We want to build a folding battery quadcopter for spraying crops, sold through farm machinery dealers to spraying contractors. They work small, steep or wet fields where a tractor can't go, and drive between jobs with the machine in the back of a pickup. We expect 400 a year. It's a mid-priced tool: cost matters, but a lost spraying day costs the customer more.

It carries 30 litres, 30 kg, of pesticide or leaf fertiliser. Ready to fly with its battery but no liquid it should weigh 37 kg, and never more than 70 kg at take-off. Each rotor has to pull 330 N for gusts and hard climbs. I want 6 minutes of full-load hover with a fifth of the charge left. The battery is settled: 51.8 V, 30 Ah, 11.5 kg, 260 wide, 87 deep and 320 mm high. Its maker will shape the case, grips and plug to suit us, inside or outside that size. Spray up to 5 litres a minute in total, with the droplet size changed from the handset. One person must fold it without tools to fit 1,050 x 750 mm of load bed, 750 mm high. Standing on flat ground, keep everything 75 mm clear of the stubble. The pilot needs a picture at dusk, warning of obstacles ahead and the height above the crop.

It lives in chemical mist, dust and sun, and gets hosed down every evening. The liquid container must drain, and come out for cleaning without stripping the frame. We have our own saws, lathes, mills, sheet metal shop, welding, printers and assembly benches. Outside firms do mouldings, castings, extrusions, pressings, rubber, springs, composites, coatings and circuit boards.

# The design

## What 70 kg asks of four rotors

Hover takes 70 × 9.81 / 4 = 172 N a rotor. The 330 N peak gives 4 × 330 / 687 = 1.9 times the weight.

A 1,000 mm propeller needs 172^1.5 / √(2 × 1.225 × 0.785) = 1.63 kW in ideal hover. At two thirds overall efficiency that is 2.4 kW, or 47 A. With two pumps at 2 A, two spray heads at 4 A and 1.2 A of electronics, the aircraft draws 201 A. Four fifths of 30 Ah then lasts 24 / 201 h = 7.2 minutes.

## Choices that set the layout

| Choice | Taken | Alternative, and why it loses |
|---|---|---|
| Propeller | 1,000 mm | 800 mm needs 25% more power: 248 A and 5.8 minutes, under the 6 asked |
| Blades | two, each on its own pivot | a rigid propeller laid along the folded arm would stand 500 mm past the motor, far outside the load bed |
| Frame | two rails sloping 15° | level rails would put every arm 90 mm above or below its rail; on the slope it is 23 mm |
| Spray heads | spinning discs | pressure nozzles tie droplet size to flow; a disc sets it by speed |
| Arm lock | cam latch that pulls the tube into a half ring | a plain locking pin needs play to go in, and the arm would rattle on it |

## Arms that fold past each other

The front arms lie 341 mm above the floor and the rear ones 521. Front arms fold rearward under the rear sockets, then the rear arms fold forward above. At one level, each folded tube would run into the other pair's socket.

Rotor shafts stand 660 mm along the arm from the hinge pin. Open, they are about 1,395 mm apart across and 1,380 along, which leaves some 380 mm between propeller circles. Folded, the aircraft measures about 940 x 670 x 660 mm.

On the road the clips alone would hold a folded rear arm against only about 0.8 g sideways, and nothing would keep its rotor from turning. Two 25 mm webbing straps with cam buckles therefore come in the box. One joins the rear arms across the tank, ahead of its cap, and the other joins the front arms behind the battery. A rear arm weighs on its pin with about 19 N m for each g. At 3 g, 350 mm from the pin, that is 57 / 0.35 = 163 N, or about 210 N along the sloping strap. Four hook-and-loop ties, each laced between two folded blades and round their tube, hold the propellers. Straps and ties are orange, so that none is left on before a flight.

The tube is 45 x 41 mm carbon fibre. At the latch ring's outer edge, 105 mm from the pin, full thrust gives 330 × 0.555 = 183 N m. Over a section modulus of 2,780 mm³ that is 66 MPa.

The half ring stands 92 mm from the pin. A gate closes it, and a cam lever on an adjustable M4 draw bolt pulls it tight past dead centre. A sprung catch holds the lever. I estimate 30 to 45 N at its tail.

## Carrying thrust across the frame

Two rotors lift each rail from outside, 542 mm from its middle. Each of the two cross members takes 330 × 0.542 = 179 N m. Its bolts stand 42 mm apart, so one M6 sees 4.3 kN, or 212 MPa on 20.1 mm². Stainless screws of class 70 yield at 450, and with button heads they are rated for 80% of that. Preload and fatigue are still to be worked out. Hollow dowels round these bolts take the frame's twist.

## Drives and spray

| Axis | Needs | Has |
|---|---|---|
| Rotor, direct drive | about 7.6 N m in hover, 16 at 330 N | 8 N m rated, 16 peak; shaft on two 6001 bearings |
| Spray disc | 0.0417 kg/s × 64.5 m/s × 0.044 m = 0.118 N m at 14,000 rpm and 2.5 l/min | 0.12 N m rated, 0.25 peak |
| Pump | 2.5 l/min | 5 l/min with open outlet |

At full thrust a blade of about 121 g pulls 0.121 × 0.215 × 387² = 3.9 kN. Its eye is a ring 28 mm outside, 18 inside and 20 high, so the two walls see 3,900 / 200 = 20 MPa on average. I estimate a local peak near 55 MPa at the bore.

## Tank, battery and covers

The tank's shoulders rest on the rails, so the liquid hangs near the middle of the four rotors. A rotationally moulded tank strays by about 1% in size. Four shoulder screws therefore float in rubber grommets, and two M6 screws pass slots in the pump plates.

The battery slides down two guides behind the tank and is kept by an index plunger. Its plug faces down from an overhang behind its top, onto a socket that stands up through the rear cover. Nose and rear bays each have a moulded cover and tray, with foam in the joints and drain holes in the floor.

## Pieces and how they are made

| Pieces | Material | Process | What it asks of the shape |
|---|---|---|---|
| Rails, cross members, saddles | 6061-T6 | extruded, sawn, drilled | one constant section |
| Motor mounts | 6061-T6 | extruded, then milled | the section gives flange and clamp |
| Sockets, sleeves, hubs, latch gates, levers and catches | 6061-T6 | milled | pocket corners to suit end mills |
| Landing loops | 6061-T6 | tube bent soft, hardened to T6, powder coated | one 50 mm bend radius |
| Decks, brackets, pump plates, divider | 5052-H32 | laser, most bent | straight bends |
| Covers, trays, tip caps | ASA | injection moulded | draft, 2 to 2.5 mm outer walls |
| Blades, battery guides | PA6-GF30 | injection moulded | blades cored by flutes |
| Spray discs | acetal | injection moulded | even walls |
| Tank | HDPE | rotationally moulded | rounded edges, 3.5 mm wall, threads welded on |
| Gaskets, glands | foam, EPDM | die cut | flat outlines |

At 400 a year rotational moulding suits the tank, because its tool is far cheaper than one for blow moulding.

Motors, controllers, pumps, spray heads without their discs, carbon tubes, filter, valves, radars, camera, radio, flight controller, straps and ties are bought.

## Leads and hoses through a moving hinge

Each motor controller gets two power leads and a signal lead, through the rail, the socket's window and the sleeve. Grommets line the holes that these leads pass in rail, sleeve and tube. A loose coil in the tube gives the 50 mm that folding draws out. Suction hose is 12 mm. The 8 mm delivery hoses run under the rails, through the rear arms and out at their tips.

## Building and servicing it

1. Slide the nut strips into the rails, then bolt rails, cross members and divider together.
2. Add guides, sockets and clips, then both electronics decks and the pumps.
3. Build each arm on the bench, pin it in its socket and fit the latch.
4. Drop in the tank, plug in the leads of the rear bay and shut it.
5. Add the landing loops, nose tray, nose cover and battery.

The tank comes out after six screws, two push-in hoses and two sensor plugs. Motor and controller part at three screwed terminals.

## Against the brief

| Target | Verdict |
|---|---|
| 30 litres, 30 kg | to be tested; I estimate 32.5 litres to the brim |
| 37 kg ready to fly | missed: estimated at 39.3 kg. Will the buyer accept that, or must 2.3 kg be worked out of sockets, frame and landing loops? |
| 70 kg at take-off | 69.3 kg by the same estimate; to be weighed. Filled to the brim it would be 71.8, so it needs a stop against overfilling |
| 330 N a rotor | to be tested, drive and structure. 3,700 rpm alone takes 3,700 / 76 = 48.7 V, so the thrust at a fifth of the charge must be worked out; if it falls short, the motors need a faster winding |
| 6 minutes with a fifth left | 7.2 by calculation; to be tested |
| Given battery | met: 260 x 87 x 320 mm, 11.5 kg |
| Folded 1,050 x 750 x 750 mm | met: about 940 x 670 x 660 |
| Folded by one person without tools | no tools needed; hand forces to be tested |
| 75 mm ground clearance | 88 mm unloaded, under the drain handle; to be tested with a full tank |
| 5 l/min, droplets set from the handset | to be tested; the finest droplets only up to 4 l/min |
| Picture, obstacles, height | camera with lamps and two radars fitted; range to be tested |
| Mist, dust, sun, hosing | to be tested |
| Tank drains and comes out | met, but for a few millilitres left in tank and filter |
| 400 a year, mid-priced | processes suit the number; not costed |

These weak spots remain:

- Hover uses 95% of the motors' rated torque, and a quadcopter can't fly on after losing one. Scaled down from 16 N m at 330 N, hover would even take 8.3 N m, over the 8 rated, so the motors must pass a heat run with their propellers pulling 172 N, or give way to ones rated above 8.3. The flight controller must therefore keep the machine inside a mapped field, at most 5 m above the ground and 7 m/s fast, and stop the other rotors when one fails; these settings have yet to be proved. The fall then lasts √(2 × 5 / 9.81) = 1.01 s and ends 7 m further on, or 10.5 m down a 30° slope. People must stay 30 m off, because the wreck can tumble on and throw parts. That doesn't cover a thrown blade: thrown level at 0.215 × 387 = 83 m/s it could fly 83 × 1.01 = 84 m, less drag, and the rear rotors, which lean 5°, could throw it about twice as far, so a greater distance must be set.
- The discs have almost no torque left at full speed and flow together, so the finest droplets need less flow. Above 12,000 rpm the handset allows only 4 l/min in total, which takes 0.095 N m a disc at 14,000. If that is too little for the buyer, the spray heads need stronger motors.
- The moulded blade eyes need a fatigue test, hot and moist. A broken eye throws its blade, so none may fly before that test is passed; if it fails, the eye needs thicker walls and the hub wider ears.
- The straps and ties for the road need a trial on a rough track, where the arms also press their clips toward the rails.
- The rear cover is about 6 mm thick where its inner walls meet the recess behind the battery, and may sink there; the mould must core it out.

The model that follows still has that thick spot and the full weight, and lacks the straps, the ties and the stop against overfilling. That stop, the sums on bolts and low-charge thrust, heat run, blade test, proof of the flight settings, safety distance and the trial of straps and ties hold up its release; the weight and the 4 l/min wait for the buyer's answer.

design.py (build123d, millimetres) builds the pieces and their assembly, and ends with product, the parts list, where each made piece names the folder of its shop programs. Its other words: bodies: what moves as one, the first standing still; joins: how the copies of a body hold; joints: a tree, each at 0 in the pose drawn; flexible: thin and springy; stops: copies that meet at the end of a range; springs: their two ends; cables: drawn only; order: each copy with the way it comes from, and how far; show: about six seconds of the product at work; carries: the load of its use; yearly: how many are made in a year; spec: the ratings, loads, sizes and flows of such a product; drives: what moves each axis; tools: tool points with their payload; balances: it walks, flies, swims or balances. Part 1 of 4:

FILE: design.py
"""Aolan a folding quadcopter that sprays crops from a 30 litre tank. The nose points to -y, +x is its left."""
import functools
import math

from build123d import *


CUT, COMMON = Mode.SUBTRACT, Mode.INTERSECT
X, Y, Z = Vector(1, 0, 0), Vector(0, 1, 0), Vector(0, 0, 1)
SIDES = (1, -1)
PITCH = {3: 0.5, 4: 0.7, 5: 0.8, 6: 1.0}  # ISO coarse threads
CLEAR = {3: 3.4, 4: 4.5, 5: 5.5, 6: 6.6}
PILOT = {4.2: 3.3, 4.8: 3.8}  # for tapping screws
LEAD_IN = 0.5


def sin(angle):
    return math.sin(math.radians(angle))


def cos(angle):
    return math.cos(math.radians(angle))


def tan(angle):
    return math.tan(math.radians(angle))


# Centre frame. Its own axes: x across, v rearward along the rails, w square to them.
FRAME_Z, SLOPE = 431, 15
RAIL_W, RAIL_H, RAIL_END = 20, 60, 362
RAIL_WALL, RAIL_WEB, RAIL_BREAK = 1.8, 14, 0.4
RAIL_X = 155
RAIL_IN, RAIL_OUT, RAIL_TOP = RAIL_X - RAIL_W / 2, RAIL_X + RAIL_W / 2, RAIL_H / 2
BOLT_W = 21  # the two rows of bolts
CROSS_V, PAD_T = RAIL_END - RAIL_W / 2, 5
PORT_D, PORT_BOSS, PORT_THREAD_L = 5, 5.5, 18  # screw ports of the cross member
DOWEL_D, DOWEL_SPRING, DOWEL_BORE, DOWEL_L = 8, 0.1, 6.5, 10  # hollow dowels round the cross members' bolts take the frame's twist
WAY_V, WAY_D, GROMMET_D, GROMMET_T = 272, 25, 29, 1.5  # cable way through the rail, and its grommets' flange
WAY_BORE = 22.6
DIVIDER_Y, DIVIDER_T, DIVIDER_SCREW_Y = 126.5, 2, 150
GUIDE_Y, GUIDE_W, GUIDE_SPAN, GUIDE_DEEP, GUIDE_DRAFT = 174, 33, (-78, 35), 24, 0.5
LOCK_Z, LOCK_D, LOCK_PITCH, LOCK_THREAD, LOCK_PIN, LOCK_TRAVEL = -66, 10, 1, 17, 5, 5  # the index plunger that locks the battery
CLIP_Y, CLIP_T, CLIP_WEB, CLIP_BARB, CLIP_PRONG = 127, 16, 5, 4.5, 8.5
CLIP_SCREWS, CLIP_HOLE, CLIP_HEAD_D = (19.5, -19.5), 5.2, 9.5  # in the rail's outer cells, clear of the cables
HOSE_CLIPS_V = (-10, 100)

# Landing loops
LEG_D, LEG_WALL, LEG_BEND, LEG_SPLAY = 25, 1.5, 50, 7
LEG_X, LEG_W, LEG_END_V = 152, -55, 250
LEG_TOP_V = 343
LEG_CORNERS = [(-354, 124), (-290, 12.5), (-172, 12.5), (-87, 124), (108, 124), (208, 12.5), (358, 12.5), (411, 324)]  # y, z
SADDLE_V, SADDLE_L, SADDLE_PITCH, SADDLE_GROOVE = 280, 40, 24, 8
STRIP_W, STRIP_H, STRIP_L, STRIP_R, STRIP_SCREW = 16, 12, 64, 0.5, 26

# Arms. Their own axes start on the hinge pin: a along the tube, n level and away from the folding side.
PIN_X, PIN_Y, ARM_RISE = 206, 250, 90
ARM_ANGLE, FOLD, ARM_L, OFFSET = 40, 128, 660, 22
TUBE_D, TUBE_WALL, TUBE_FROM, TUBE_TO = 45, 2, 16, 700
PIN_D, PIN_SHANK, PIN_THREAD, PIN_SEAT_D = 8, 70, 11, 14  # shoulder screw ISO 7379, sunk into both ears
WASHER_M6 = (6.4, 12, 1.6)  # ISO 7089
BUSH_D, BUSH_L, BUSH_FLANGE, SLEEVE_WAY_D = 11, 10, 0.9, 24
SOCKET_H, FORK_H, FORK_R, FORK_BACK = 36.5, 31.5, 8.5, 12
SOCKET_NEAR, SOCKET_BACK, BACK_T, FLANGE_T = -36, 52, 7, 6
FLANGE_V, NEAR_V, FAR_V, FAR_THREAD_L = 204, 215, 318, 13
SLEEVE_H, SLEEVE_N, SLEEVE_A, COLLAR_A, COLLAR_D = 30.5, (-8, 51), (12, 48), 61, 53
SLEEVE_SCREWS_A, SLEEVE_SCREW_Z, KEY_SCREW_A, SLEEVE_SLIT = (24, 39), 26.5, 31.5, 3
CLAMP_SEAT_N, KEY_SEAT_N, SLEEVE_NOTCH_N = 44, -6.5, -3  # the key screw clocks the tube, and ends flush with its bore

# Latch, about the tube's axis
LATCH_A, RING_L, RING_R, SLOT_W, SLOT_Z = 92, 26, 30, 8, 29.5
LUG_N, LUG_Z, LUG_R, LATCH_PIN_D, GATE_HOLE, TONGUE_W = 10, 38, 7, 8, 8.1, 7.6
# The draw bolt is set a quarter turn (0.18) past first grip: it pulls 0.6 to 1 kN shut and 1.8 kN at most over dead centre, and the lever's tail takes 30 to 45 N.
DRAW_D, DRAW_SLOT, DRAW_SEAT, DRAW_SEAT_D = 4, 4.6, 3, 7.5
EAR_R, TONGUE_R = 5.2, 4.2  # the roots of the gate's ear and tongue
SEAT_N, SEAT_LIP, CAM_R, CAM_THROW, OVER_CENTRE, CAM_BITE = -6, 0.8, 7.5, 1.6, 25, 0.04
BARREL_N, BARREL_D, LEVER_W = SEAT_N + CAM_BITE - CAM_R - CAM_THROW * cos(OVER_CENTRE), 9, 20
CATCH_OPEN, LEVER_OPEN, LINK_OPEN, GATE_OPEN, BLADES_ASIDE = 14, 120, 148, 100, 100
# The safety catch in the lever's tail. Its own axes start on its pin: u toward its hook, v toward the ring.
CATCH_AT, CATCH_TURN, CATCH_T, CATCH_SLOT, CATCH_FLOOR, CATCH_PIN_D = (-34, -14), -40, 5, 5.4, -4, 3
TOOTH_U, TOOTH_V = 17.5, -3  # the gate's tooth
SPRING_V, SPRING_U, SPRING_D, SPRING_WIRE, SPRING_FREE, SPRING_POCKET = -6, (-5, 2.5), 3.2, 0.45, 9.5, 3.4

# Drive units, from the tube's axis under the motor
MOUNT_L, MOUNT_W, MOUNT_TOP, MOUNT_FLANGE, MOUNT_BOTTOM, MOUNT_WAIST, MOUNT_LUG, MOUNT_SLIT = 86, 76, 33, 6, -39, 26.5, 13, 4
CLAMP_SCREWS_A, CLAMP_SCREW_Z, MOUNT_POCKET_Z, MOUNT_THREAD_L = (-34, 0, 34), -31, 14, 9
MOTOR_SCREWS = [(a, n) for a in (17, -17) for n in (31, -31)]
FOOT_SCREWS = [(a, n) for a in (22, -22) for n in (7.5, -7.5)]
BELL_D, LID_D, BELL_Z, BELL_TOP = 105, 112, 60, 93
STATOR_D, STATOR_Z, STATOR_H, TEETH, MAGNETS = 96, 63, 20, 36, 42
SHAFT_D, BEARING_D, BEARING_W, BEARINGS_Z = 12, 28, 8, (38, 76)  # bearing 6001
ESC_A, ESC_W, ESC_Z, FIN_TOP, LAMP_A, LAMP_Z = (-196, -44), 50, (30, 57), 72, -224, 41
CHEEK_SCREW, MOUNT_KEY_A = (-36, 21), 17.5  # a key screw in each flank enters the tube, and sets the rotor's lean
LEAD_HOLE_A, LEAD_HOLE_D, LEAD_WAY, LEAD_WAY_D = -66, 20, 7, 11  # each passes the plugs of its leads
LUG_WAYS_A, LUG_WAY_D, TUBE_WAY_D = (10, -10), 12, 14  # the atomizer's lead and its plug pass the clamp's lugs and the tube, by one way for each side of the aircraft
ESC_NECK = [(-44, 44), (-56, 54), (-56, 57), (-66, 57), (-74, 52), (-96, 52), (-102, 57)]
COVER_A, COVER_Z, COVER_SCREWS = (-101.7, -58.3), 47, [(-80, 22), (-80, -22)]  # the cover of the terminal box in the controller's neck
BOX_A, BOX_W, BOX_Z, PHASE_WINDOW = (-98, -49), 38, (35, 50), (20, 8)
PHASE_D, PHASE_PITCH, PHASE_Z, TERMINAL_A, TERMINAL_PITCH, TERMINAL_Z = 4, 5, 39, -91, 12, 42
EYE_T, EYE_BARREL, EYE_BARREL_D = 1, (8, 16), 5.6  # the ring terminals of the motor's phase wires
STRAP_A, STRAP_T, STRAP_PITCH, STRAP_SCREW_Z = -158, 1.5, 42, 36
TIP_SCREW, TIP_SEAT = (21, 25), 5
PROP_R, PIVOT, ROOT_D, ROOT_T, BLADE_Z, BLADE_SWING = 500, 40, 28, 20, 19, 100
HUB_W, HUB_FLOOR, HUB_RELIEF, HUB_FOOT, HUB_SQUARE, PILLAR = 32, 6, 1.5, 45, 22, (16, 22)
HUB_WASHER_W, HUB_WASHER_T = 30, 1.5
HUB_PLATE_T, HUB_PLATE_PAD, HUB_PLATE_BOSS, HUB_PLATE_HOLES = 5, 1.5, 5, (-11, 11)
BLADE_BORE, BLADE_PLAY = 18, 0.1
WASHER_T, BLADE_BUSH_D, BUSH_SPIGOT_D, SPRING_FITTED = 1, BLADE_BORE - BLADE_PLAY, 10, 0.75  # the disc spring stands 1.15 free and presses with 240 N
HUB_SEAT, HUB_TOP = BLADE_Z - ROOT_T / 2 - WASHER_T, BLADE_Z + ROOT_T / 2 + WASHER_T + SPRING_FITTED
ROOT_END, NECK_END = 17, 100  # between them the root blends into the aerofoil
FLUTES, FLUTE_END, FLUTE_W, FLUTE_SKIN = ((8.6, 9.1), (12.4, 3), (12.4, -3), (8.6, -9.1)), NECK_END, 2.4, 3.2  # start, and place toward the leading edge
RUN_OUT_AT, RUN_OUT_FALL, RUN_OUT_PITCH = (78, 0, 3.4), 6, 13  # the ramp in which the flutes' floors run out to the underside
# From the pivot outward: leading and trailing edge, their heights, thickness. The neck rises, so that the blade's pull cancels the thrust's moment at the root.
BLADE_ROWS = [(ROOT_END, ROOT_D / 2, -ROOT_D / 2, 0, 0, ROOT_T), (38, 14.5, -15.5, 1.5, 0, 11.5), (62, 18, -24, 5, -3, 7.5), (NECK_END, 26, -44, 11, -10, 4.7), (140, 28, -51, 12, -13, 4.3), (200, 26, -46, 10, -10, 4.2),
              (270, 22, -38, 8, -6, 3.8), (340, 18, -30, 6, -3, 3.4), (410, 13, -23, 4, -1, 2.8), (PROP_R - PIVOT, 6, -18, 2, -1, 2.2)]

# Atomizers
STALK_D, STALK_WALL, STALK_L, STALK_LEAN, STALK_DROP, STALK_GRIP, BOOT_L = 25, 1.5, 112, 19, 8, 20, 30
BOOT_BORE = 23.6  # stretched over the stalk
REAR_TILT, FRONT_TILT = 5, 1.5
ATOMIZER_SIDE, DISC_D, DISC_Z, SPINDLE_D, SPINDLE_FLAT = 13, 88, -112, 6, 2.5
ATOMIZER_LEAD_D, ATOMIZER_PLUG, PLUG_STEM_D, PLUG_STEM_L = 4.5, (8.5, 7, 7), 14, 32  # its Micro-Fit socket stands on a potted stem inside the stalk, above the mouth of the seat
WEEP_D, WEEP_Y = 4, 11  # drains the low corner of the stalk's seat to under the head

# Tank, from the middle of the frame
TANK_WALL, TANK_R, TANK_CREASE = 3.5, 11, 3
TANK_X, TANK_BACK, TANK_TOP, TANK_PARTING, SUMP_X, KEEL_X = 162, 123, 174, 74, 140.5, 70
NECK_AT, NECK_D, NECK_TOP, NECK_PITCH, MOUTH_D = (85, 10), 110, 213, 4, 92
OUTLET_Y, OUTLET_D, OUTLET_Z, OUTLET_PITCH, OUTLET_BORE = -58, 40, -300, 3, 24
NECK_L, NECK_SEAT, OUTLET_L, OUTLET_SEAT, SPIGOT_L = 24, 100, 11, 30, 3  # the threaded ends are turned and welded on
KEEL_LINE, FLOAT_AT, FLOAT_D = ((120, -262), (-100, -286)), (45, -10), 16
TICKS_Z, TICK_Y, TICK_L, TICK_W, TICK_DEEP = (43, 89, 139), -60, 30, 3, 0.5  # 20, 25 and 30 litres
CAP_D, CAP_SKIRT, CAP_BAND, CAP_T, CAP_RING = 130, 22, 14, 3, 27
SEAL_D, SEAL_T, SEAL_FITTED, SEAL_SEAT = 105.8, 2, 1.7, 1.4
STRAINER_DEEP, STRAINER_WALL, STRAINER_RIM, STRAINER_SEAT = 70, 1.8, (96.4, 2), (97, 2.4)  # its rim lies under the neck's sealing face
STRAINER_R, STRAINER_TAPER, STRAINER_SILL, STRAINER_RIBS, MESH_T = 40, 5, -65, 6, 0.3
BOSS_D, BOSS_H, BOSS_SEAT, BOSS_L, BOSS_THREAD = 24, 2, 16, 15, 12  # threaded bosses in the tank's flanks
# Four shoulder screws are tight on the tank alone. They float 1.5 each way in rubber grommets in the rails, which takes up 1% of the tank's width
PEGS_V, PEG_W, PEG_SHANK, PEG_HOLE, PEG_FLANGE = (-45, 65), -21.5, 25, 12, (16, 1)
KEEL_BOLT, KEEL_SLOT, THICK_WASHER_M6 = (-135, -218), (10, 14), (6.4, 17, 3)  # in the pump plate's foot: 2 of play each way along the rail and 4 in height
DRAIN_L, DRAIN_BORE, COCK_Z, COCK_D, COCK_OPEN = 28, 8, 14, 14, 90  # the drain cock
STUB_D, STUB_L, SENSOR_PLUG_D, SENSOR_PLUG_Z, SENSOR_PLUG_REACH = 8, 8, 10, 15, 16  # the M8 sockets of float switch and flow meter, and their angled plugs

# Pumps
PUMP_V, PUMP_W, PUMP_HEAD, PUMP_PORT = -123, -172, 33, -62
PUMP_PLATE_T, PUMP_PLATE_L, PUMP_PLATE_PITCH, PUMP_PLATE_GAP = 3, 90, 64, 3
PUMP_PLATE_X = KEEL_X + BOSS_H + PUMP_PLATE_T / 2
PUMP_FOOT, PUMP_LEAD, BUFFER_D, BUFFER_L, SINK_D = 33.75, -22, 12, 10, 9
PUMP_SCREWS = [(v, w) for v in (30, -30) for w in (20, -20)]

# Covers
WALL, DRAFT, TIP_WALL = 2.5, 2, 2
ROOT_R, SHUT_OFF = 0.6, 3  # the roots of bosses and vanes, and the lean of notches and steps, where the mould shuts on itself
NOSE_V, NOSE_GAP, NOSE_GASKET_T, DECK_T, DECK_X = -340, 1.4, 2, 2, 157
NOSE_FRONT = [(70, -100), (80, -127), (118, -127), (164, -90)]
NOSE_REAR = [(164, 128), (116, 128), (90, 102)]
NOSE_BOSS_AT, NOSE_BOSS_D, NOSE_BOSS_TOP = (133, 75), 40, 101
NOSE_SCREWS = [(s * x, v) for s in SIDES for x, v in ((84, 62), (100, -82))]
DECK_SCREWS = [(x, -CROSS_V - NOSE_V) for x in (-110, -55, 55, 110)]
TRAY_X, TRAY_FLOOR = 126, 273
TRAY_SCREWS = [(x, -CROSS_V - NOSE_V) for x in (-85, 85)]  # into the cross member's underside
TRAY_BEVEL = ((-26, -36), (-56, -96))  # the heels of the tray's wings follow the landing loops, and pass them as it is let down
DRAIN_D, NOSE_DRAIN, REAR_DRAIN = 3, (60, -350), (0, 40)
GLAND_T, GLAND_PROUD, GLAND_TIGHT, COLLAR_X, COLLAR_Y, COLLAR_Z = 10, 6.5, 0.5, 127, (18, 63), (-49, 25)  # foam that closes the notches of the trays
SEAL_LAP, SEAL_GRIP, SEAL_MOUTH = 2.5, 1.6, 1.5  # the front member's foam laps its notch, stands into it, and is squeezed by 1.3 behind a round lead-in
CAMERA_W, CAMERA_PITCH = -26, 60
RADAR_AT, RADAR_TILT, TERRAIN_Y, BRACKET_T = (-422, 241), 25, -370, 2
ANTENNA_AT, RADAR_LEAD = (138, -383), (-42, -25)
REAR_Y, REAR_Z, REAR_TRAY_X, REAR_TRAY_Y, REAR_TRAY_DEEP = 300, 534, 134, (-78.7, 89.7), 60
POCKET_X, POCKET_Y, POCKET_Z = 62, -30, 28
REAR_DECK_Z, BOARD_Z, BOARD_T, BOARD_SIZE, BOARD_Y = 12, 20, 2, (204, 88), -28
BOARD_SCREWS = [(s * x, y) for s in SIDES for x, y in ((96, 38), (96, -38), (52, -36))]
REAR_SCREWS = [(s * x, y) for s in SIDES for x, y in ((113, -63), (100, 70))]
REAR_DECK_SCREWS = (-90, 0, 90)
STANDOFF_SHANK = 4.2
PLUG_Y, PLUG_SIZE, PLUG_PLAY, PLUG_LEAD_IN, FOAM_T = -52, (78, 20, 20), 1.2, 1.5, 5  # the battery's contacts float within this play
PLUG_BLADES, PLUG_LEGS, PLUG_HOLE = [5.5 * (k - 5.5) for k in range(12)], (-7.5, -2.5, 2.5, 7.5), 2.4  # four legs to a blade
MOTOR_PLUGS, SMALL_PLUGS, LINK_PLUG = ((27, 19), (53, 19)), ((82, -22), (82, -6)), (82, 12)  # on the board's left half
BULLET_PITCH, BULLET_L, BULLET_H = 12, 22, 13  # the motors' plugs
BATTERY_X, BATTERY_Y, BATTERY_Z = 130, (131, 218), (280, 600)
KEYPAD_AT, KEYPAD_SIZE = (106, -4, 6), (16, 20, 1)  # from the middle of the battery's top
# Avionics cases: place on the deck, size, screw pitch
MODULES = {"Flight controller": ((0, 32), (72, 48, 22), 0), "CAN hub": ((0, -56), (70, 50, 16), 50), "Power module": ((-102, 24), (53, 34, 14), 30), "Radio": ((100, 24), (66, 50, 16), 34)}

FRAME = Location((0, 0, FRAME_Z), (SLOPE, 0, 0))
NOSE = FRAME * Pos(0, NOSE_V, RAIL_TOP)
REAR = Pos(0, REAR_Y, REAR_Z)
TANK = Pos(0, 0, FRAME_Z)


def point(place, *at):
    """Where a point of a placed piece lies."""
    return (place * Pos(*at)).position


def way(place, *along):
    return point(place, *along) - place.position


def seen(place, other):
    """The other place in this one's coordinates."""
    return place.inverse() * other


def facing(at, along):
    """A place whose z axis points along a direction."""
    return Location(Plane(at, z_dir=along))


def rail_z(y):
    return FRAME_Z + y * tan(SLOPE)


def lean(end):
    """Of a rear (1) or front (-1) rotor about its tube."""
    return REAR_TILT if end > 0 else FRONT_TILT


def mirrored(half):
    """A whole outline from its half at +x."""
    return [*half, *[(-x, *rest) for x, *rest in reversed(half)]]


def outline(points, plane=Plane.XY):
    """A closed sketch through (u, v) corners; a third number rounds that corner."""
    if sum(a[0] * b[1] - a[1] * b[0] for a, b in zip(points, [*points[1:], points[0]])) < 0:
        points = points[::-1]
    face = Face(Wire.make_polygon([p[:2] for p in points]))
    for u, v, *radius in points:
        face = rounded(face, [(u, v)], radius[0]) if radius else face
    return plane * face


def rounded(face, corners, radius):
    for corner in corners:
        face = face.fillet_2d(radius, [face.vertices().sort_by_distance(corner)[0]])
    return face


def rectangle(u, v, radius=0, plane=Plane.XY):
    corners = [(u[0], v[0]), (u[1], v[0]), (u[1], v[1]), (u[0], v[1])]
    return outline([(*c, radius) if radius else c for c in corners], plane)


def circle(d, at=(0, 0), plane=Plane.XY):
    return plane * Face(Wire.make_circle(d / 2, Plane((*at, 0))))


def across(size):
    return -size / 2, size / 2


def block(x, y, z, radius=0, mode=Mode.ADD, taper=0):
    """A pad or pocket between limits, from z[0] to z[1], with rounded upright corners."""
    extrude(rectangle(x, y, radius, Plane.XY.offset(z[0])), z[1] - z[0], taper=taper, mode=mode)


def turned(points, place=Location(), mode=Mode.ADD):
    """A revolve of (radius, z) corners about the z axis of a place."""
    add(Solid.revolve(outline(points, Plane.XZ), 360, Axis.Z).moved(place), mode=mode)


def posts(points, along, d, length, mode=Mode.ADD):
    add([Solid.make_cylinder(d / 2, length, Plane(p, z_dir=along)) for p in points], mode=mode)


def holes(points, along, d, depth):
    posts(points, along, d, depth, CUT)


def tapped(points, along, d, depth):
    """Blind threads, with the tap drill's run-out under them."""
    holes(points, along, d, depth)
    holes(points, along, d - PITCH[d], depth + 2.5 * PITCH[d])


def lead_in(points, along, d):
    """Chamfers the mouths of holes."""
    add([Solid.make_cone(d / 2 + LEAD_IN, d / 2 - LEAD_IN, 2 * LEAD_IN, Plane(p, z_dir=along)) for p in points], mode=CUT)


def strip(points, t, plane, radius=None):
    """The section of bent sheet along a centre line; the inside radius is one thickness."""
    radius, line = radius or t, [Vector(p) for p in points]
    normals = [Z.cross(b - a).normalized() for a, b in zip(line, line[1:])]
    edges = []
    for side in SIDES:
        edge = [tuple(line[0] + normals[0] * side * t / 2)[:2]]
        for p, a, b in zip(line[1:], normals, normals[1:]):
            corner = p + (a + b) * side * t / 2 / (1 + a.dot(b))
            edge.append((corner.X, corner.Y, radius if a.cross(b).Z * side > 0 else radius + t))
        edges += [*edge, tuple(line[-1] + normals[-1] * side * t / 2)[:2]][::side]
    return outline(edges, plane)


def side_cut(a, b):
    """A facet through two (y, z) points, square to the side view."""
    return (0, *a), (0, *b), (1, *a)


def end_cut(a, b):
    """A facet through two (x, z) points, square to the front view."""
    return (a[0], 0, a[1]), (b[0], 0, b[1]), (a[0], 1, a[1])


def plan_cut(a, b):
    """An upright facet through two (x, y) points."""
    return (*a, 0), (*b, 0), (*a, 1)


def level(z):
    return side_cut((0, z), (1, z))


def faceted(inside, facets, inset=0, paired=()):
    """The convex body round a point, split off by facets of three points; paired facets stand on both sides."""
    solid = Solid.make_box(900, 900, 900, Plane(Vector(inside) - (450, 450, 450)))
    for facet in [*facets, *paired, *[[(-x, y, z) for x, y, z in f] for f in paired]]:
        a, b, c = map(Vector, facet)
        normal = (b - a).cross(c - a).normalized()
        normal *= -1 if normal.dot(Vector(inside) - a) > 0 else 1
        solid = solid.split(Plane(a - normal * inset, z_dir=normal), Keep.BOTTOM)
    return solid


def inset_outline(points, inset):
    """The corners of a polygon, moved in square to its sides."""
    line = [Vector(p[:2]) for p in points]
    hand = math.copysign(1, sum(a.cross(b).Z for a, b in zip(line, [*line[1:], line[0]])))
    normals = [Z.cross(b - a).normalized() * hand for a, b in zip(line, [*line[1:], line[0]])]
    return [tuple(p + (a + b) * inset / (1 + a.dot(b)))[:2] for p, a, b in zip(line, [normals[-1], *normals], normals)]


def drafted(points, z0, z1, inset=0, draft=DRAFT):
    """A wall on a polygon at height z0 that leans in toward z1; with an inset it starts 1 before z0, and with a negative one it grows there too."""
    start = z0 - math.copysign(1 if inset > 0 else inset, z1 - z0)
    rims = [Wire.make_polygon([(*p, z) for p in inset_outline(points, inset + (z - z0) / (z1 - z0) * abs(z1 - z0) * tan(draft))]) for z in (start, z1)]
    skirt = [Face(Wire.make_polygon([a @ 0, a @ 1, b @ 1, b @ 0])) for a, b in zip(rims[0].order_edges(), rims[1].order_edges())]
    return Solid(Shell([*skirt, *map(Face, rims)])).fix()


# ---------------------------------------------------------------- covers

def shell(body, wall=WALL, rib=None):
    """The wall of a faceted body; rib gives a rib or boss for each side. The hollow corners, outside and in, have a radius of half the wall."""
    r = wall / 2
    add(body(-r).solid().offset_3d([], -r, kind=Kind.ARC))
    rooms = body(wall + r) - [rib(s, r) for s in SIDES] if rib else body(wall + r)
    add([room.offset_3d([], r, kind=Kind.ARC) for room in rooms.solids()], mode=CUT)


def rooted(part, boss):
    """Stands a boss on a part's wall, and rounds its root."""
    add(boss)
    fillet(part.edges(Select.NEW), ROOT_R)


def screw_bosses(cover, points, z0, body):
    """Bosses for 4.8 tapping screws, from z0 up into the roof, their pilot holes cored to its level."""
    for x, y in points:
        roof = max(p.Z for p, _ in body.find_intersection_points(Axis((x, y, 0), Z))) - WALL - 0.5
        rooted(cover, Solid.make_cone(4.3, 4.3 + 90 * tan(0.6), 90, Plane((x, y, z0))) & body)
        turned([(0, z0), (PILOT[4.8] / 2 + 0.1, z0), (PILOT[4.8] / 2 + 0.1 - (roof - z0) * tan(0.5), roof), (0, roof)], Pos(x, y), CUT)


def well(top, deep, inset=0):
    """The section of a tray's screw well; the corner round the screw's head has a radius."""
    return [(0, top - inset), (8 - inset, top - inset, *[ROOT_R] * (inset == WALL)), (8 - inset + deep * tan(1), top - deep), (0, top - deep)]


@functools.cache
def nose_cover_body(inset=0):
    """Two ridges, two valleys and a hump between them, on the outline of the nose."""
    ridge_slope, middle_slope = side_cut((10, 85), (-127, 28)), side_cut((41, 65), (-102, 39))
    ridge = faceted((135, 50, 0), [level(85), ridge_slope, end_cut((147, 85), (162, 74)), ((121, 120, 85), (112, 8, 85), (66, -102, 39))], inset)
    with BuildPart() as body:
        add(faceted((0, 0, 0), [level(50), ridge_slope, middle_slope], inset))
        add(faceted((0, 0, 0), [level(65), ridge_slope, middle_slope], inset, [end_cut((45, 65), (74, 50))]))
        add([ridge, ridge.mirror(Plane.YZ)])
        add(drafted(mirrored([*NOSE_FRONT, *NOSE_REAR]), NOSE_GAP, 95, inset), mode=COMMON)
        for s in SIDES:
            r, top = NOSE_BOSS_D / 2 - inset, NOSE_BOSS_TOP - inset
            turned([(0, 70), (r + 0.6, 70), (r - 0.4, top, max(2 - inset, 0.8)), (0, top)], Pos(s * NOSE_BOSS_AT[0], NOSE_BOSS_AT[1]))
    return body.part


def deck_notch():
    """The cover's rear rim steps up over the deck."""
    return Solid.make_box(2 * DECK_X + 1, 100, DECK_T + NOSE_GAP, Plane((-DECK_X - 0.5, NOSE_REAR[-1][1] - 10, 0)))


def make_nose_cover():
    with BuildPart() as cover:
        shell(nose_cover_body)
        add(deck_notch(), mode=CUT)
        screw_bosses(cover, NOSE_SCREWS, DECK_T, nose_cover_body(WALL / 2))
    return cover.part


TRAY_PLAN = mirrored([*NOSE_FRONT, (164, -26), (TRAY_X, -26), (TRAY_X, 100)])
FLOOR = seen(NOSE, Pos(0, 0, TRAY_FLOOR))  # the tray's level underside
CAMERA = Pos(0, NOSE_FRONT[0][1], 0) * Rot(DRAFT, 0, 0) * Pos(0, 0, CAMERA_W)  # on the back wall of the recess
TERRAIN_SCREWS = [(x, TERRAIN_Y + y) for x in (22, -22) for y in (18, -18)]
TRAY_NOTCHES = [((-CROSS_V - NOSE_V - 10.3, -CROSS_V - NOSE_V + 10.3), -RAIL_H - 0.5), ((54, 82), -42)]  # cross member, cables
TRAY_WELLS = [*[(at, 0, 5.2) for at in NOSE_SCREWS], *[(at, -RAIL_H, CLEAR[4]) for at in TRAY_SCREWS]]  # place, top and hole: for the cover's screws, and for the tray's own


@functools.cache
def nose_tray_body(inset=0):
    floor = [tuple(point(FLOOR, *p)) for p in ((0, 0, 0), (1, 0, 0), (0, 1, 0))]
    with BuildPart() as body:
        add(drafted(TRAY_PLAN, 0, -110, inset))
        add(faceted((0, 0, -10), [floor, side_cut((-25, -96), (100, -60))], inset), mode=COMMON)
        heel = faceted((TRAY_X + 30, 0, -100), [side_cut(*TRAY_BEVEL), end_cut((TRAY_X, 0), (TRAY_X - 100 * tan(DRAFT), -100))], -inset)
        add([heel, heel.mirror(Plane.YZ)], mode=CUT)
    return body.part


def notch_corners(span, floor, top):
    flare = (top - floor) * tan(SHUT_OFF)
    return [(span[0], floor, WALL / 2), (span[1], floor, WALL / 2), (span[1] + flare, top), (span[0] - flare, top)]


def tray_notch(span, z, x):
    """A notch in both side walls, open to the rim."""
    return Solid.extrude(outline(notch_corners(span, z, 1), Plane.YZ.offset(-x)), X * 2 * x)


def nose_tray_moulding():
    with BuildPart() as tray:
        shell(nose_tray_body)
        add([tray_notch(*notch, x=TRAY_X + WALL) for notch in TRAY_NOTCHES], mode=CUT)
        for at, top, d in TRAY_WELLS:
            rooted(tray, Solid.revolve(outline(well(top, 110), Plane.XZ), 360, Axis.Z).moved(Pos(*at)) & nose_tray_body(WALL / 2))
            turned(well(top, 110, WALL), Pos(*at), CUT)
            holes([(*at, top)], -Z, d, WALL)
    return tray.part


def nose_tray_holes():
    """(place, direction, diameter) of what is drilled after moulding."""
    up, back = way(FLOOR, 0, 0, 1), way(CAMERA, 0, 1, 0)
    return [*[(point(FLOOR, *at, 0), up, CLEAR[4]) for at in TERRAIN_SCREWS], *[(point(FLOOR, s * ANTENNA_AT[0], ANTENNA_AT[1], 0), up, CLEAR[6]) for s in SIDES],
            (point(FLOOR, 0, TERRAIN_Y, 0), up, 10), (point(FLOOR, RADAR_LEAD[0], TERRAIN_Y + RADAR_LEAD[1], 0), up, 5), *[(point(FLOOR, s * NOSE_DRAIN[0], NOSE_DRAIN[1], 0), up, DRAIN_D) for s in SIDES],
            *[(point(CAMERA, s * CAMERA_PITCH / 2, 0, 0), back, CLEAR[3]) for s in SIDES], (point(CAMERA, 0, 0, 0), back, 12)]


def make_nose_tray():
    with BuildPart() as tray:
        add(nose_tray_moulding())
        for at, along, d in nose_tray_holes():
            holes([at - along], along, d, WALL + 2)
    return tray.part


def make_nose_gasket(mode=CUT):
    """Foam under the cover's rim, squeezed onto tray and rails; the part that it leaves out at the rear is squeezed onto the deck."""
    rim = mirrored([*NOSE_FRONT, *NOSE_REAR])
    with BuildPart() as gasket:
        extrude(outline(inset_outline(rim, 0.5)), NOSE_GASKET_T)
        extrude(outline(inset_outline(rim, 6.5)), NOSE_GASKET_T, mode=CUT)
        block(across(2 * DECK_X + 1), (0, 130), (0, NOSE_GASKET_T), mode=mode)
    return gasket.part


def make_deck_gasket():
    return make_nose_gasket(COMMON)


@functools.cache
def rear_cover_body(inset=0):
    """A horn at each side of the battery, a low hump between them and a pocket for the battery's plug."""
    back = side_cut((60, 68), (90, 36))
    horn = faceted((140, 0, 0), [level(81), back, side_cut((2, 81), (58, 57)), side_cut((-91, 60), (-72, 81)), ((124, -60, 81), (124, 0, 81), (98, 0, 62)),
                                 ((161, -72, 62), (140, -89, 62), (148, -70, 81))], inset)
    with BuildPart() as body:
        add(faceted((0, 0, 0), [level(62), back, side_cut((25, 62), (58, 57))], inset))
        add(faceted((0, 0, 0), [level(70), back, side_cut((-30, 62), (15, 70))], inset, [end_cut((36, 70), (52, 62))]))
        add([horn, horn.mirror(Plane.YZ)])
        add(drafted(mirrored([(135, 90), (164.6, 58), (164.6, -72), (143, -91), (133, -91), (133, -79)]), -16, 90, inset, 1), mode=COMMON)
        add(faceted((0, -70, 80), [level(POCKET_Z), side_cut((POCKET_Y, POCKET_Z), (POCKET_Y + 2, 70))], -inset, [end_cut((POCKET_X, POCKET_Z), (POCKET_X + 2, 70))]), mode=CUT)
        add(faceted((0, -70, 80), [level(54), side_cut((-56, 54), (-50, 70))], -inset, [((124, -56, 54), (133, -80, 54), (131, -56, 81))]), mode=CUT)
    return body.part


def rear_cover_underside():
    """What lies below the rim: the tray, and the rails, which the side walls follow."""
    top = lambda y: rail_z(REAR_Y + y) + RAIL_TOP / cos(SLOPE) + 0.3 - REAR_Z
    with BuildPart() as below:
        block(across(400), across(240), (-60, 0))
        for s in SIDES:
            extrude(outline([(s * 136, 0), (s * (136 + 60 * tan(SHUT_OFF)), -60), (s * 200, -60), (s * 200, 0)], Plane.XZ.offset(120)), 168, dir=Y, mode=CUT)
            extrude(outline([(-120, -60), (50, -60), (48, 0), (43.5, top(43.5)), (-120, top(-120))], Plane.YZ.offset(s * 136)), s * 64)
    return below.part


def rear_inner_wall(side, grown):
    """Stands on the tray's rim and shuts the bay."""
    x, half = side * (REAR_TRAY_X - WALL / 2), lambda z: 0.8 + grown + z * tan(0.5)
    return Solid.extrude(outline([(x + s * half(z), z) for s, z in ((-1, -20), (1, -20), (1, 85), (-1, 85))], Plane.XZ.offset(79)), Y * 170)


def make_rear_cover():
    with BuildPart() as cover:
        shell(rear_cover_body, rib=rear_inner_wall)
        extrude(outline([(21.5, 0), (49, 0), (48.5, 20.5), (22, 20.5)], Plane.YZ), REAR_TRAY_X + 1, both=True, mode=CUT)  # cross member
        add(rear_cover_underside(), mode=CUT)
        block(across(PLUG_SIZE[0] + 1), (PLUG_Y - PLUG_SIZE[1] / 2 - 0.5, PLUG_Y + PLUG_SIZE[1] / 2 + 0.5), (POCKET_Z - WALL, POCKET_Z), 2, CUT)
        screw_bosses(cover, REAR_SCREWS, REAR_DECK_Z + DECK_T, rear_cover_body(WALL / 2))
    return cover.part


@functools.cache
def rear_tray_body(inset=0):
    with BuildPart() as body:
        add(drafted(mirrored([(REAR_TRAY_X, y) for y in REAR_TRAY_Y[::-1]]), -NOSE_GAP, -70, inset, 1))
        add(faceted((0, 0, -10), [level(-REAR_TRAY_DEEP), side_cut((90, -35), (62, -REAR_TRAY_DEEP))], inset), mode=COMMON)
    return body.part


def rear_well_top(y):
    """The front wells carry the power deck; the rear ones meet the cover's bosses."""
    return REAR_DECK_Z + (DECK_T if y > 0 else 0)


REAR_NOTCHES = [((25, 58.5), -44.5), ((-52, -22), -45)]  # cross member, cables


def make_rear_tray():
    with BuildPart() as tray:
        shell(rear_tray_body)
        add([tray_notch(*notch, x=REAR_TRAY_X + 1) for notch in REAR_NOTCHES], mode=CUT)
        for x, y in REAR_SCREWS:
            rooted(tray, Solid.revolve(outline(well(rear_well_top(y), 80), Plane.XZ), 360, Axis.Z).moved(Pos(x, y)) & faceted((0, 0, 0), [level(-REAR_TRAY_DEEP), side_cut((90, -35), (62, -REAR_TRAY_DEEP))], WALL / 2))
            turned(well(rear_well_top(y), 80, WALL), Pos(x, y), CUT)
            holes([(x, y, rear_well_top(y))], -Z, 5.2, WALL)
        holes([(*REAR_DRAIN, -REAR_TRAY_DEEP)], Z, DRAIN_D, WALL)
    return tray.part


REAR_GASKETS = {"Rear gasket": (-100, COLLAR_Y[0]), "Tail gasket": (COLLAR_Y[1], 100)}


def make_rear_gasket(name):
    """Foam on the rear tray's rim, ahead of the cross member or behind it."""
    rim = mirrored([(REAR_TRAY_X, y) for y in REAR_TRAY_Y])
    with BuildPart() as gasket:
        extrude(outline(inset_outline(rim, 0.3)), NOSE_GASKET_T)
        extrude(outline(inset_outline(rim, 5.3)), NOSE_GASKET_T, mode=CUT)
        block(across(300), REAR_GASKETS[name], (0, NOSE_GASKET_T), mode=COMMON)
    return gasket.part


def make_member_collar():
    """Foam that grips the rear cross member, and covers its notches in tray and cover from inside."""
    corners = [seen(REAR, FRAME * Pos(0, CROSS_V + a * (RAIL_W / 2 - 0.3), b * (RAIL_TOP - 0.3))).position for a, b in ((-1, -1), (1, -1), (1, 1), (-1, 1))]
    with BuildPart() as collar:
        block(COLLAR_Y, COLLAR_Z, (0, FOAM_T), 2)
        extrude(outline([(p.Y, p.Z) for p in corners]), FOAM_T, mode=CUT)
    return collar.part


def make_member_seal():
    """Foam that grips the front cross member, and covers its notch in the tray from inside."""
    ((start, end), floor), top = TRAY_NOTCHES[0], 0.3
    with BuildPart() as seal:
        *outside, corner = notch_corners((start - SEAL_LAP, end + SEAL_LAP), floor - SEAL_LAP, top)
        slot = [(end - SEAL_GRIP, top, SEAL_MOUTH), (end - SEAL_GRIP, floor + SEAL_GRIP, 0.5), (start + SEAL_GRIP, floor + SEAL_GRIP, 0.5), (start + SEAL_GRIP, top, SEAL_MOUTH)]
        extrude(outline([corner, *outside, *slot]), FOAM_T)
    return seal.part


NOSE_BUNDLE_W = 4.6
# Each cable gland: its notch, its top, and the place and size of the bundle that passes
GLANDS = {"Nose gland": (TRAY_NOTCHES[1], 0.3, (-WAY_V - NOSE_V, NOSE_BUNDLE_W - RAIL_TOP), 8.6),
          "Rear gland": (REAR_NOTCHES[1], -NOSE_GAP, tuple(seen(REAR, FRAME * Pos(0, WAY_V, 0)).position)[1:], 18)}


def make_gland(name):
    """Closed-cell foam, glued into the tray's notch and slit from above with a knife to take the bundle."""
    ((start, end), floor), top, centre, bundle = GLANDS[name]
    with BuildPart() as gland:
        extrude(outline(notch_corners((start - GLAND_TIGHT, end + GLAND_TIGHT), floor - GLAND_TIGHT, top)), GLAND_T)
        holes([(*centre, 0)], Z, bundle, GLAND_T)
    return gland.part


@functools.cache
def tip_cap_body(inset=0):
    """A shield with a ridge down its middle, which ends in the hose's tail; z points out along the arm."""
    with BuildPart() as body:
        add(drafted(mirrored([(27, 44), (27, -4), (22, -19), (7.5, -32), (6.5, -53)]), 0, 20, inset, 1.5))
        with BuildPart(mode=COMMON):
            add(faceted((0, 0, 0), [level(17), side_cut((44, 10), (30, 17))], inset, [((10, 44, 17), (7, -32, 17), (14, 44, 11))]))
            add(faceted((0, 0, 0), [side_cut((44, 9), (30, 16))], inset, [end_cut((10, 14), (27, 7))]))
    return body.part


def tip_cap_notch():
    """The hose's way out."""
    return Solid.extrude(outline(mirrored([(4.6, -1), (4.6 - 14 * tan(SHUT_OFF), 13, 3)]), Plane.XZ.offset(48)), -Y * 40)


def tip_cap_boss(side, grown):
    return Solid.make_cone(4.75 + grown, 5.15 + grown, 16, Plane((side * TIP_SCREW[0], TIP_SCREW[1], -2)))

def make_tip_cap():
    with BuildPart() as cap:
        shell(tip_cap_body, TIP_WALL, tip_cap_boss)
        add(tip_cap_notch(), mode=CUT)
        for s in SIDES:
            turned([(0, 0), (1.7, 0), (1.8, TIP_SEAT), (3.1, TIP_SEAT, 0.2), (3.3, 15), (0, 15)], Pos(s * TIP_SCREW[0], TIP_SCREW[1]), CUT)
    return cap.part


# ---------------------------------------------------------------- tank

def rail_plane(w):
    return side_cut((-w * sin(SLOPE), w * cos(SLOPE)), (cos(SLOPE) - w * sin(SLOPE), sin(SLOPE) + w * cos(SLOPE)))


def rail_station(v):
    return side_cut((v * cos(SLOPE), v * sin(SLOPE)), (v * cos(SLOPE) - sin(SLOPE), v * sin(SLOPE) + cos(SLOPE)))


def soft(inside, facets, paired, inset):
    """A convex lobe of the tank, with all its edges rounded."""
    return faceted(inside, facets, TANK_R, paired).offset_3d([], TANK_R - inset, kind=Kind.ARC)


def sunk_panel(place, x, y, deep, inset, tilt=0):
    """A recess with bevelled sides in the face z = 0 of a place; with a tilt it runs out toward its lower edge."""
    sides = [cut((edge, 0), (edge + 10 * s, -7)) for cut, span in ((end_cut, x), (side_cut, y)) for edge, s in zip(span, SIDES)]
    return faceted((sum(x) / 2, sum(y) / 2, 1), [level(4), side_cut((y[1], -deep), (y[1] - 100, 100 * tan(tilt) - deep)), *sides], -inset).moved(place)


def creases(body):
    normals = {}
    for face in body.faces():
        for edge in face.edges():
            normals.setdefault(edge, []).append(face.normal_at(edge @ 0.5))
    return [edge for edge, (first, *others) in normals.items() if any(first.get_angle(other) > 20 for other in others)]


@functools.cache
def tank_body(inset=0):
    """A head that rests on the rails, a sump between them, and a narrow keel between the pumps."""
    upright = lambda y: side_cut((y, 0), (y, 1))
    flank = lambda x: end_cut((x, 0), (x, 1))
    seat, slope, front = rail_plane(RAIL_TOP), side_cut((-172, 144), (-240, 76)), ((-240, TANK_PARTING - 2), (-218, -30))
    head = [seat, upright(TANK_BACK), side_cut((TANK_BACK, 146), (101, TANK_TOP)), level(TANK_TOP), side_cut((-60, TANK_TOP), (-120, 165)), side_cut((-120, 165), (-172, 144)), slope,
            upright(-219), side_cut((-219, TANK_PARTING - 8), (-204, -20))]
    brow = [seat, upright(-120), slope, level(135), side_cut(*front)]
    sump = [rail_plane(RAIL_TOP + 30), upright(TANK_BACK - 4), side_cut(*KEEL_LINE), rail_station(PUMP_V + PUMP_PLATE_L / 2 + PUMP_PLATE_GAP)]
    keel = [rail_plane(RAIL_TOP + 36), upright(60), side_cut(*KEEL_LINE), side_cut((-98, -286), (-196, -125)), upright(-200)]
    with BuildPart() as body:
        add(soft((0, 0, 100), head, [flank(TANK_X), plan_cut((TANK_X, -203), (148, -219))], inset))
        add(soft((0, -180, 50), brow, [plan_cut((84, -240), (124, -208)), flank(132)], inset))
        add(soft((0, 50, -100), sump, [flank(SUMP_X), end_cut((SUMP_X, -50), (SUMP_X - 12, -275)), ((SUMP_X, 100, -50), (122, 120, -50), (SUMP_X - 12, 100, -275))], inset))
        add(soft((0, -50, -100), keel, [flank(KEEL_X)], inset))
        posts([(*NECK_AT, TANK_TOP - 20)], Z, NECK_D - 2 * inset, NECK_FOOT - TANK_TOP + 20 - inset)
        posts([(0, OUTLET_Y, OUTLET_FOOT + inset)], Z, OUTLET_D - 2 * inset, 30)
        fillet([edge for edge in creases(body.part) if OUTLET_FOOT + inset + 1 < edge.center().Z < NECK_FOOT - 10], TANK_CREASE + inset)
        add(sunk_panel(Pos(0, 0, TANK_TOP), (-125, 5), (-35, 70), 1.5, inset), mode=CUT)
        add(sunk_panel(Pos(0, -172, 144) * Rot(45, 0, 0), across(220), (-48, -7), 3, inset, 5), mode=CUT)
        add(sunk_panel(Pos(0, *front[0]) * Rot(102, 0, 0), across(140), (-66, -12), 6, inset, 7), mode=CUT)
    return body.part


KEEL = Pos(0, *KEEL_LINE[1]) * Rot(math.degrees(math.atan2(KEEL_LINE[0][1] - KEEL_LINE[1][1], KEEL_LINE[0][0] - KEEL_LINE[1][0])), 0, 0)
FLOAT_SEAT = KEEL * Pos(FLOAT_AT[0], FLOAT_AT[1] - KEEL_LINE[1][0]) * Rot(180, 0, 0)  # z points out of the tank
NECK_FOOT, OUTLET_FOOT = NECK_TOP - NECK_L, OUTLET_Z + OUTLET_L
BOSS_SEATS = [seen(TANK, FRAME) * facing((s * x, v, w), X * s) for s in SIDES for x, v, w in (*[(SUMP_X, v, PEG_W) for v in PEGS_V], (KEEL_X, *KEEL_BOLT))]


def make_tank():
    with BuildPart() as tank:
        add(tank_body())
        add(tank_body(TANK_WALL), mode=CUT)
        holes([(*NECK_AT, NECK_FOOT)], -Z, NECK_SEAT, 6)
        holes([(0, OUTLET_Y, OUTLET_FOOT)], Z, OUTLET_SEAT, 6)
        holes([FLOAT_SEAT.position], way(FLOAT_SEAT, 0, 0, -1), FLOAT_D, 6)
        for seat in BOSS_SEATS:
            holes([seat.position], way(seat, 0, 0, -1), BOSS_SEAT, 6)
        for z in TICKS_Z:
            extrude(rectangle((TICK_Y - TICK_L / 2, TICK_Y + TICK_L / 2), (z - TICK_W / 2, z + TICK_W / 2), TICK_W / 2 - 0.01, Plane.YZ.offset(TANK_X)), -TICK_DEEP, mode=CUT)
    return tank.part


NIPPLES = {"Tank neck": (NECK_D, NECK_PITCH, MOUTH_D, NECK_L, NECK_SEAT, STRAINER_SEAT), "Tank outlet": (OUTLET_D, OUTLET_PITCH, OUTLET_BORE, OUTLET_L, OUTLET_SEAT, None)}


def make_nipple(d, pitch, bore, length, seat, recess):
    """A threaded end of the tank, with a spigot for its hole; z = 0 is the free face."""
    with BuildPart() as nipple:
        turned([(bore / 2, 0), ((d - pitch) / 2, 0), (d / 2, -pitch / 2), (d / 2, -length), (seat / 2, -length), (seat / 2, -length - SPIGOT_L), (bore / 2, -length - SPIGOT_L)])
        if recess:
            holes([(0, 0, 0)], -Z, *recess)
    return nipple.part


def make_tank_cap(as_moulded=None):
    """z = 0 is the face that presses the gasket. A threaded skirt, a grip band round it and four lugs; as moulded, its bore has other corners."""
    bore, rim = NECK_D / 2, CAP_D / 2
    inside = as_moulded or [(SEAL_D / 2, 0), (SEAL_D / 2, -SEAL_SEAT), (bore, -SEAL_SEAT), (bore, -CAP_SKIRT)]
    with BuildPart() as cap:
        turned([(0, 0), *inside, (bore + 3, -CAP_SKIRT), (bore + 3.2, -1), (rim - 3, -1), (rim - 2.7, -CAP_BAND), (rim, -CAP_BAND), (rim - 0.3, 1, 2),
                (bore - 2, CAP_T), (bore - 8, CAP_T), (bore - 10, CAP_T + 1.2), (CAP_RING + 0.8, CAP_T + 1.2), (CAP_RING, CAP_T + 0.6), (CAP_RING - 0.8, CAP_T + 1.2), (0, CAP_T + 1.2)])
        for angle in (45, 135, 225, 315):
            with Locations(Rot(0, 0, angle)):
                for s in SIDES:  # each lug is a pair of ribs
                    add(Solid.extrude_taper(rectangle((bore - 6, rim - 1.5), (s * 1.2, s * 3.8), 0.8, Plane.XY.offset(0.2)), Z * 9, 2))
                add(Solid.extrude_taper(rectangle((rim - 2, rim + 1.5), across(9), 1.2, Plane.XY.offset(-CAP_BAND)), Z * (CAP_BAND - 2), 2))
        turned([(0, 0), (3.05, 0), (3, CAP_T / 6), (3.06, 6), (0, 6)], mode=CUT)
    return cap.part


def make_cap_gasket():
    """Of 40 Shore A, so that a hand squeezes it onto the neck."""
    with BuildPart() as gasket:
        extrude(circle(SEAL_D + 0.2), SEAL_T)
        holes([(0, 0, 0)], Z, MOUTH_D - 2, SEAL_T)
    return gasket.part


def strainer_radius(z):
    return STRAINER_R + z * tan(STRAINER_TAPER)


def strainer_windows():
    """All of the basket's wall above the sill, but for its ribs."""
    top = STRAINER_RIM[1]
    with BuildPart() as windows:
        turned([(0, STRAINER_SILL), (strainer_radius(STRAINER_SILL), STRAINER_SILL), (strainer_radius(top), top), (0, top)])
        rib = Solid.extrude(outline(mirrored([(4, STRAINER_SILL), (2.5, top)]), Plane.YZ.offset(20)), X * 30)
        add([rib.rotate(Axis.Z, 360 * k / STRAINER_RIBS) for k in range(STRAINER_RIBS)], mode=CUT)
    return windows.part


def make_strainer():
    """The frame of a mesh basket that hangs in the filler neck; the tank's air leaves by the notches in its rim."""
    top, foot, deep, wall, (rim, thick) = STRAINER_R, strainer_radius(-STRAINER_DEEP), STRAINER_DEEP, STRAINER_WALL, STRAINER_RIM
    with BuildPart() as basket:
        turned([(strainer_radius(thick) - wall, thick), (rim / 2, thick), (rim / 2, 0), (top, 0), (foot, -deep, 3), (0, -deep), (0, wall - deep), (strainer_radius(wall - deep) - wall, wall - deep, 1.2)])
        add(strainer_windows(), mode=CUT)
        with PolarLocations(rim / 2, STRAINER_RIBS):
            Box(rim - 2 * top - 7, 16, 2 * thick, mode=CUT)
    return basket.part


def make_strainer_mesh():
    """Welded round the frame's ribs and sill."""
    low = STRAINER_SILL - 2
    with BuildPart() as mesh:
        turned([(STRAINER_R, 0), (STRAINER_R + MESH_T, 0), (strainer_radius(low) + MESH_T, low), (strainer_radius(low), low)])
    return mesh.part


# ---------------------------------------------------------------- blades

def blade_section(row, hand):
    """Upper and lower side of a cambered section, from the leading to the trailing edge, with a land at each."""
    x, lead, trail, lead_z, trail_z, thick = row
    blunt = max((NECK_END - x) / (NECK_END - ROOT_END), 0)  # toward the root the lands grow, until the section is the root's
    land, upper, lower = 1 + (thick - 1) * blunt**3, [], []
    for t in (0, 0.03, 0.12, 0.3, 0.5, 0.7, 0.88, 0.97, 1):
        half = (1 - blunt) * 1.3 * math.sqrt(t) * (1 - t) + blunt * math.sqrt(t * (1 - t))
        middle = lead_z + (trail_z - lead_z) * t + (1 - blunt) * 0.14 * (lead - trail) * t * (1 - t)
        for line, s in ((upper, 1), (lower, -1)):
            line.append(Vector(x, hand * (lead + (trail - lead) * t - (1 - 2 * t) * land / 2 * tan(1)), middle + s * (land / 2 + half * (thick - land))))
    return upper, lower


def blade_edges(row, hand):
    """The leading and the trailing edge, where the mould parts."""
    x, lead, trail, lead_z, trail_z, _ = row
    return Vector(x, hand * lead, lead_z), Vector(x, hand * trail, trail_z)


def blade_curve(points):
    return Edge.make_spline(points, parameters=list(range(len(points))))


def blade_wire(row, hand):
    (up, low), (lead, trail), line = blade_section(row, hand), blade_edges(row, hand), Edge.make_line
    return Wire([blade_curve(up), line(up[-1], trail), line(trail, low[-1]), blade_curve(low[::-1]), line(low[0], lead), line(lead, up[0])])


def blade_flutes(hand):
    """Narrow flutes core the neck from below, up to an even skin, and leave the eye whole. They run out in a ramp, so that they don't notch the neck."""
    with BuildPart() as flutes:
        for start, y in FLUTES:
            with BuildSketch(Plane(((start + FLUTE_END) / 2, hand * y, ROOT_T / 2))):
                SlotCenterToCenter(FLUTE_END - start, FLUTE_W)
            extrude(amount=-ROOT_T - FLUTE_SKIN, taper=-1)
        add(blade_body(hand).moved(Pos(0, 0, -FLUTE_SKIN)), mode=COMMON)
        split(bisect_by=Plane(RUN_OUT_AT, z_dir=(tan(RUN_OUT_FALL), -hand * tan(RUN_OUT_PITCH), 1)), keep=Keep.BOTTOM)
    return flutes.part


def root_wire(z):
    """A round eye whose flanks run straight into the neck; both lean in from the parting."""
    r = ROOT_D / 2 - abs(z) * tan(1)
    corners = [Vector(0, -r, z), Vector(ROOT_END, -r, z), Vector(ROOT_END, r, z), Vector(0, r, z)]
    return Wire([*[Edge.make_line(a, b) for a, b in zip(corners, corners[1:])], Edge.make_three_point_arc(corners[-1], (-r, 0, z), corners[0])])


def blade_body(hand):
    with BuildPart() as body:
        add(Solid.make_loft([blade_wire(row, hand) for row in BLADE_ROWS]))
        add(Solid.make_loft([root_wire(z) for z in (-ROOT_T / 2, 0, ROOT_T / 2)], ruled=True))
    return body.part


def blade_blank(hand):
    with BuildPart() as blank:
        add(blade_body(hand))
        add(blade_flutes(hand), mode=CUT)
    return blank.part


def make_blade(hand=1):
    """Along +x from its pivot; hand 1 turns anticlockwise from above. The eye is a solid ring without a weld line: 4 kN at full thrust give about 55 MPa at its bore, and 30 in hover."""
    with BuildPart() as blade:
        add(blade_blank(hand))
        holes([(0, 0, -ROOT_T)], Z, BLADE_BORE, 2 * ROOT_T)
    return blade.part


# ---------------------------------------------------------------- centre frame

def on_rail(y, rise=0):
    """(v, w) of the point at y that lies so far above the rail's middle."""
    return y / cos(SLOPE) + rise * sin(SLOPE), rise * cos(SLOPE)


def rail_section():
    """Outline and voids: two cells for the bolts, and one between them for the cables."""
    x, top, web = RAIL_W / 2 - RAIL_WALL, RAIL_TOP - RAIL_WALL, RAIL_WALL / 2
    cells = [(-top, -RAIL_WEB - web), (web - RAIL_WEB, RAIL_WEB - web), (RAIL_WEB + web, top)]
    return rectangle(across(RAIL_W), across(RAIL_H), 1), [rectangle((-x, x), cell, 0.5) for cell in cells]


def rail_holes(side):
    """(place, direction, diameter, depth) of the holes in the left (1) or right (-1) rail."""
    out, skin, ends, rows = side * RAIL_W / 2, RAIL_WALL + 2, SIDES, (BOLT_W, -BOLT_W)
    return [*[((out, e * v, w), -side * X, CLEAR[6], RAIL_W) for e in ends for v in (NEAR_V, FAR_V, CROSS_V) for w in rows],
            *[((-out, e * CROSS_V, w), side * X, DOWEL_D, skin) for e in ends for w in rows],
            *[((out, v, PEG_W), -side * X, PEG_HOLE, RAIL_W) for v in PEGS_V],
            *[((out, e * WAY_V, 0), -side * X, WAY_D, RAIL_W) for e in ends],
            *[((out, *on_rail(e * CLIP_Y, e * z)), -side * X, PILOT[4.8], skin) for e in ends for z in CLIP_SCREWS],
            *[((-out, *on_rail(y, w / cos(SLOPE))), side * X, PILOT[4.2], skin) for y in (DIVIDER_SCREW_Y, GUIDE_Y) for w in rows],
            *[((side * (LEG_X - RAIL_X), e * SADDLE_V + v, -RAIL_TOP), Z, CLEAR[6], skin) for e in ends for v in across(SADDLE_PITCH)],
            *[((0, e * (SADDLE_V - STRIP_SCREW), -RAIL_TOP), Z, CLEAR[4], skin) for e in ends],
            *[((0, PUMP_V + v, -RAIL_TOP), Z, PILOT[4.8], skin) for v in across(PUMP_PLATE_PITCH)],
            *[((-side * 4.5, v, -RAIL_TOP), Z, PILOT[4.2], skin) for v in HOSE_CLIPS_V]]


def make_rail(side=1):
    skin, voids = rail_section()
    with BuildPart() as rail:
        extrude(Plane.XZ * (skin - voids), RAIL_END, both=True)
        chamfer([edge for end in rail.faces().filter_by(Plane.XZ) for edge in end.outer_wire().edges()], RAIL_BREAK)
        for at, along, d, depth in rail_holes(side):
            holes([at], along, d, depth)
    return rail.part


def cross_section():
    """Outline and voids: a box with a screw port under its top and over its bottom."""
    v, top, r = RAIL_W / 2 - RAIL_WALL, RAIL_TOP - RAIL_WALL, PORT_BOSS
    upper = [(v, top, 0.8), (r, top, 0.8), (r, BOLT_W - r, r - 0.1), (-r, BOLT_W - r, r - 0.1), (-r, top, 0.8), (-v, top, 0.8)]
    room = outline([*upper, *[(-a, -b, c) for a, b, c in upper]])
    return rectangle(across(RAIL_W), across(RAIL_H), 1), [room, *[circle(PORT_D, (0, s * BOLT_W)) for s in SIDES]]


def make_cross_member():
    """Both cross members have the holes for either deck and for the nose tray."""
    skin, voids = cross_section()
    with BuildPart() as member:
        extrude(Plane.YZ * (skin - voids), RAIL_IN, both=True)
        for s in SIDES:
            holes([(s * RAIL_IN, 0, w) for w in (BOLT_W, -BOLT_W)], -s * X, 6, PORT_THREAD_L)
            holes([(s * RAIL_IN, 0, w) for w in (BOLT_W, -BOLT_W)], -s * X, DOWEL_D, DOWEL_L / 2)
        holes([(x, 0, RAIL_TOP) for x, _ in DECK_SCREWS], -Z, 4, RAIL_TOP - BOLT_W)
        holes([(x, 0, -RAIL_TOP) for x, _ in TRAY_SCREWS], Z, 4, RAIL_TOP - BOLT_W)
        holes([(x, -RAIL_W / 2, 0) for x in REAR_DECK_SCREWS], Y, PILOT[4.2], RAIL_WALL + 2)
    return member.part


def make_bolt_pad():
    """Spreads a pair of bolts over the rail's webs, so that they don't crush its wall."""
    with BuildPart() as pad:
        block(across(RAIL_H - 1), across(RAIL_W - 1), (0, PAD_T), 8)
        holes([(w, 0, 0) for w in (BOLT_W, -BOLT_W)], Z, CLEAR[6], PAD_T)
    return pad.part


DIVIDER_LINE = [(x * (RAIL_IN - DIVIDER_T / 2), y - DIVIDER_Y) for x, y in ((1, DIVIDER_SCREW_Y + 7), (1, DIVIDER_Y), (-1, DIVIDER_Y), (-1, DIVIDER_SCREW_Y + 7))]


def make_divider():
    """Ties the rails between tank and battery; its long flanges give as the arms' thrust rolls the rails."""
    with BuildPart() as divider:
        extrude(strip(DIVIDER_LINE, DIVIDER_T, Plane.XY), RAIL_TOP, both=True)
        for x in (-85, 0, 85):
            extrude(rectangle((x - 32, x + 32), across(32), 8, Plane.XZ), 5, both=True, mode=CUT)
        holes([(-RAIL_IN, DIVIDER_SCREW_Y - DIVIDER_Y, s * BOLT_W / cos(SLOPE)) for s in SIDES], X, CLEAR[4], 2 * RAIL_IN)
    return divider.part


LOCK_SEAT = GUIDE_DEEP - LOCK_THREAD
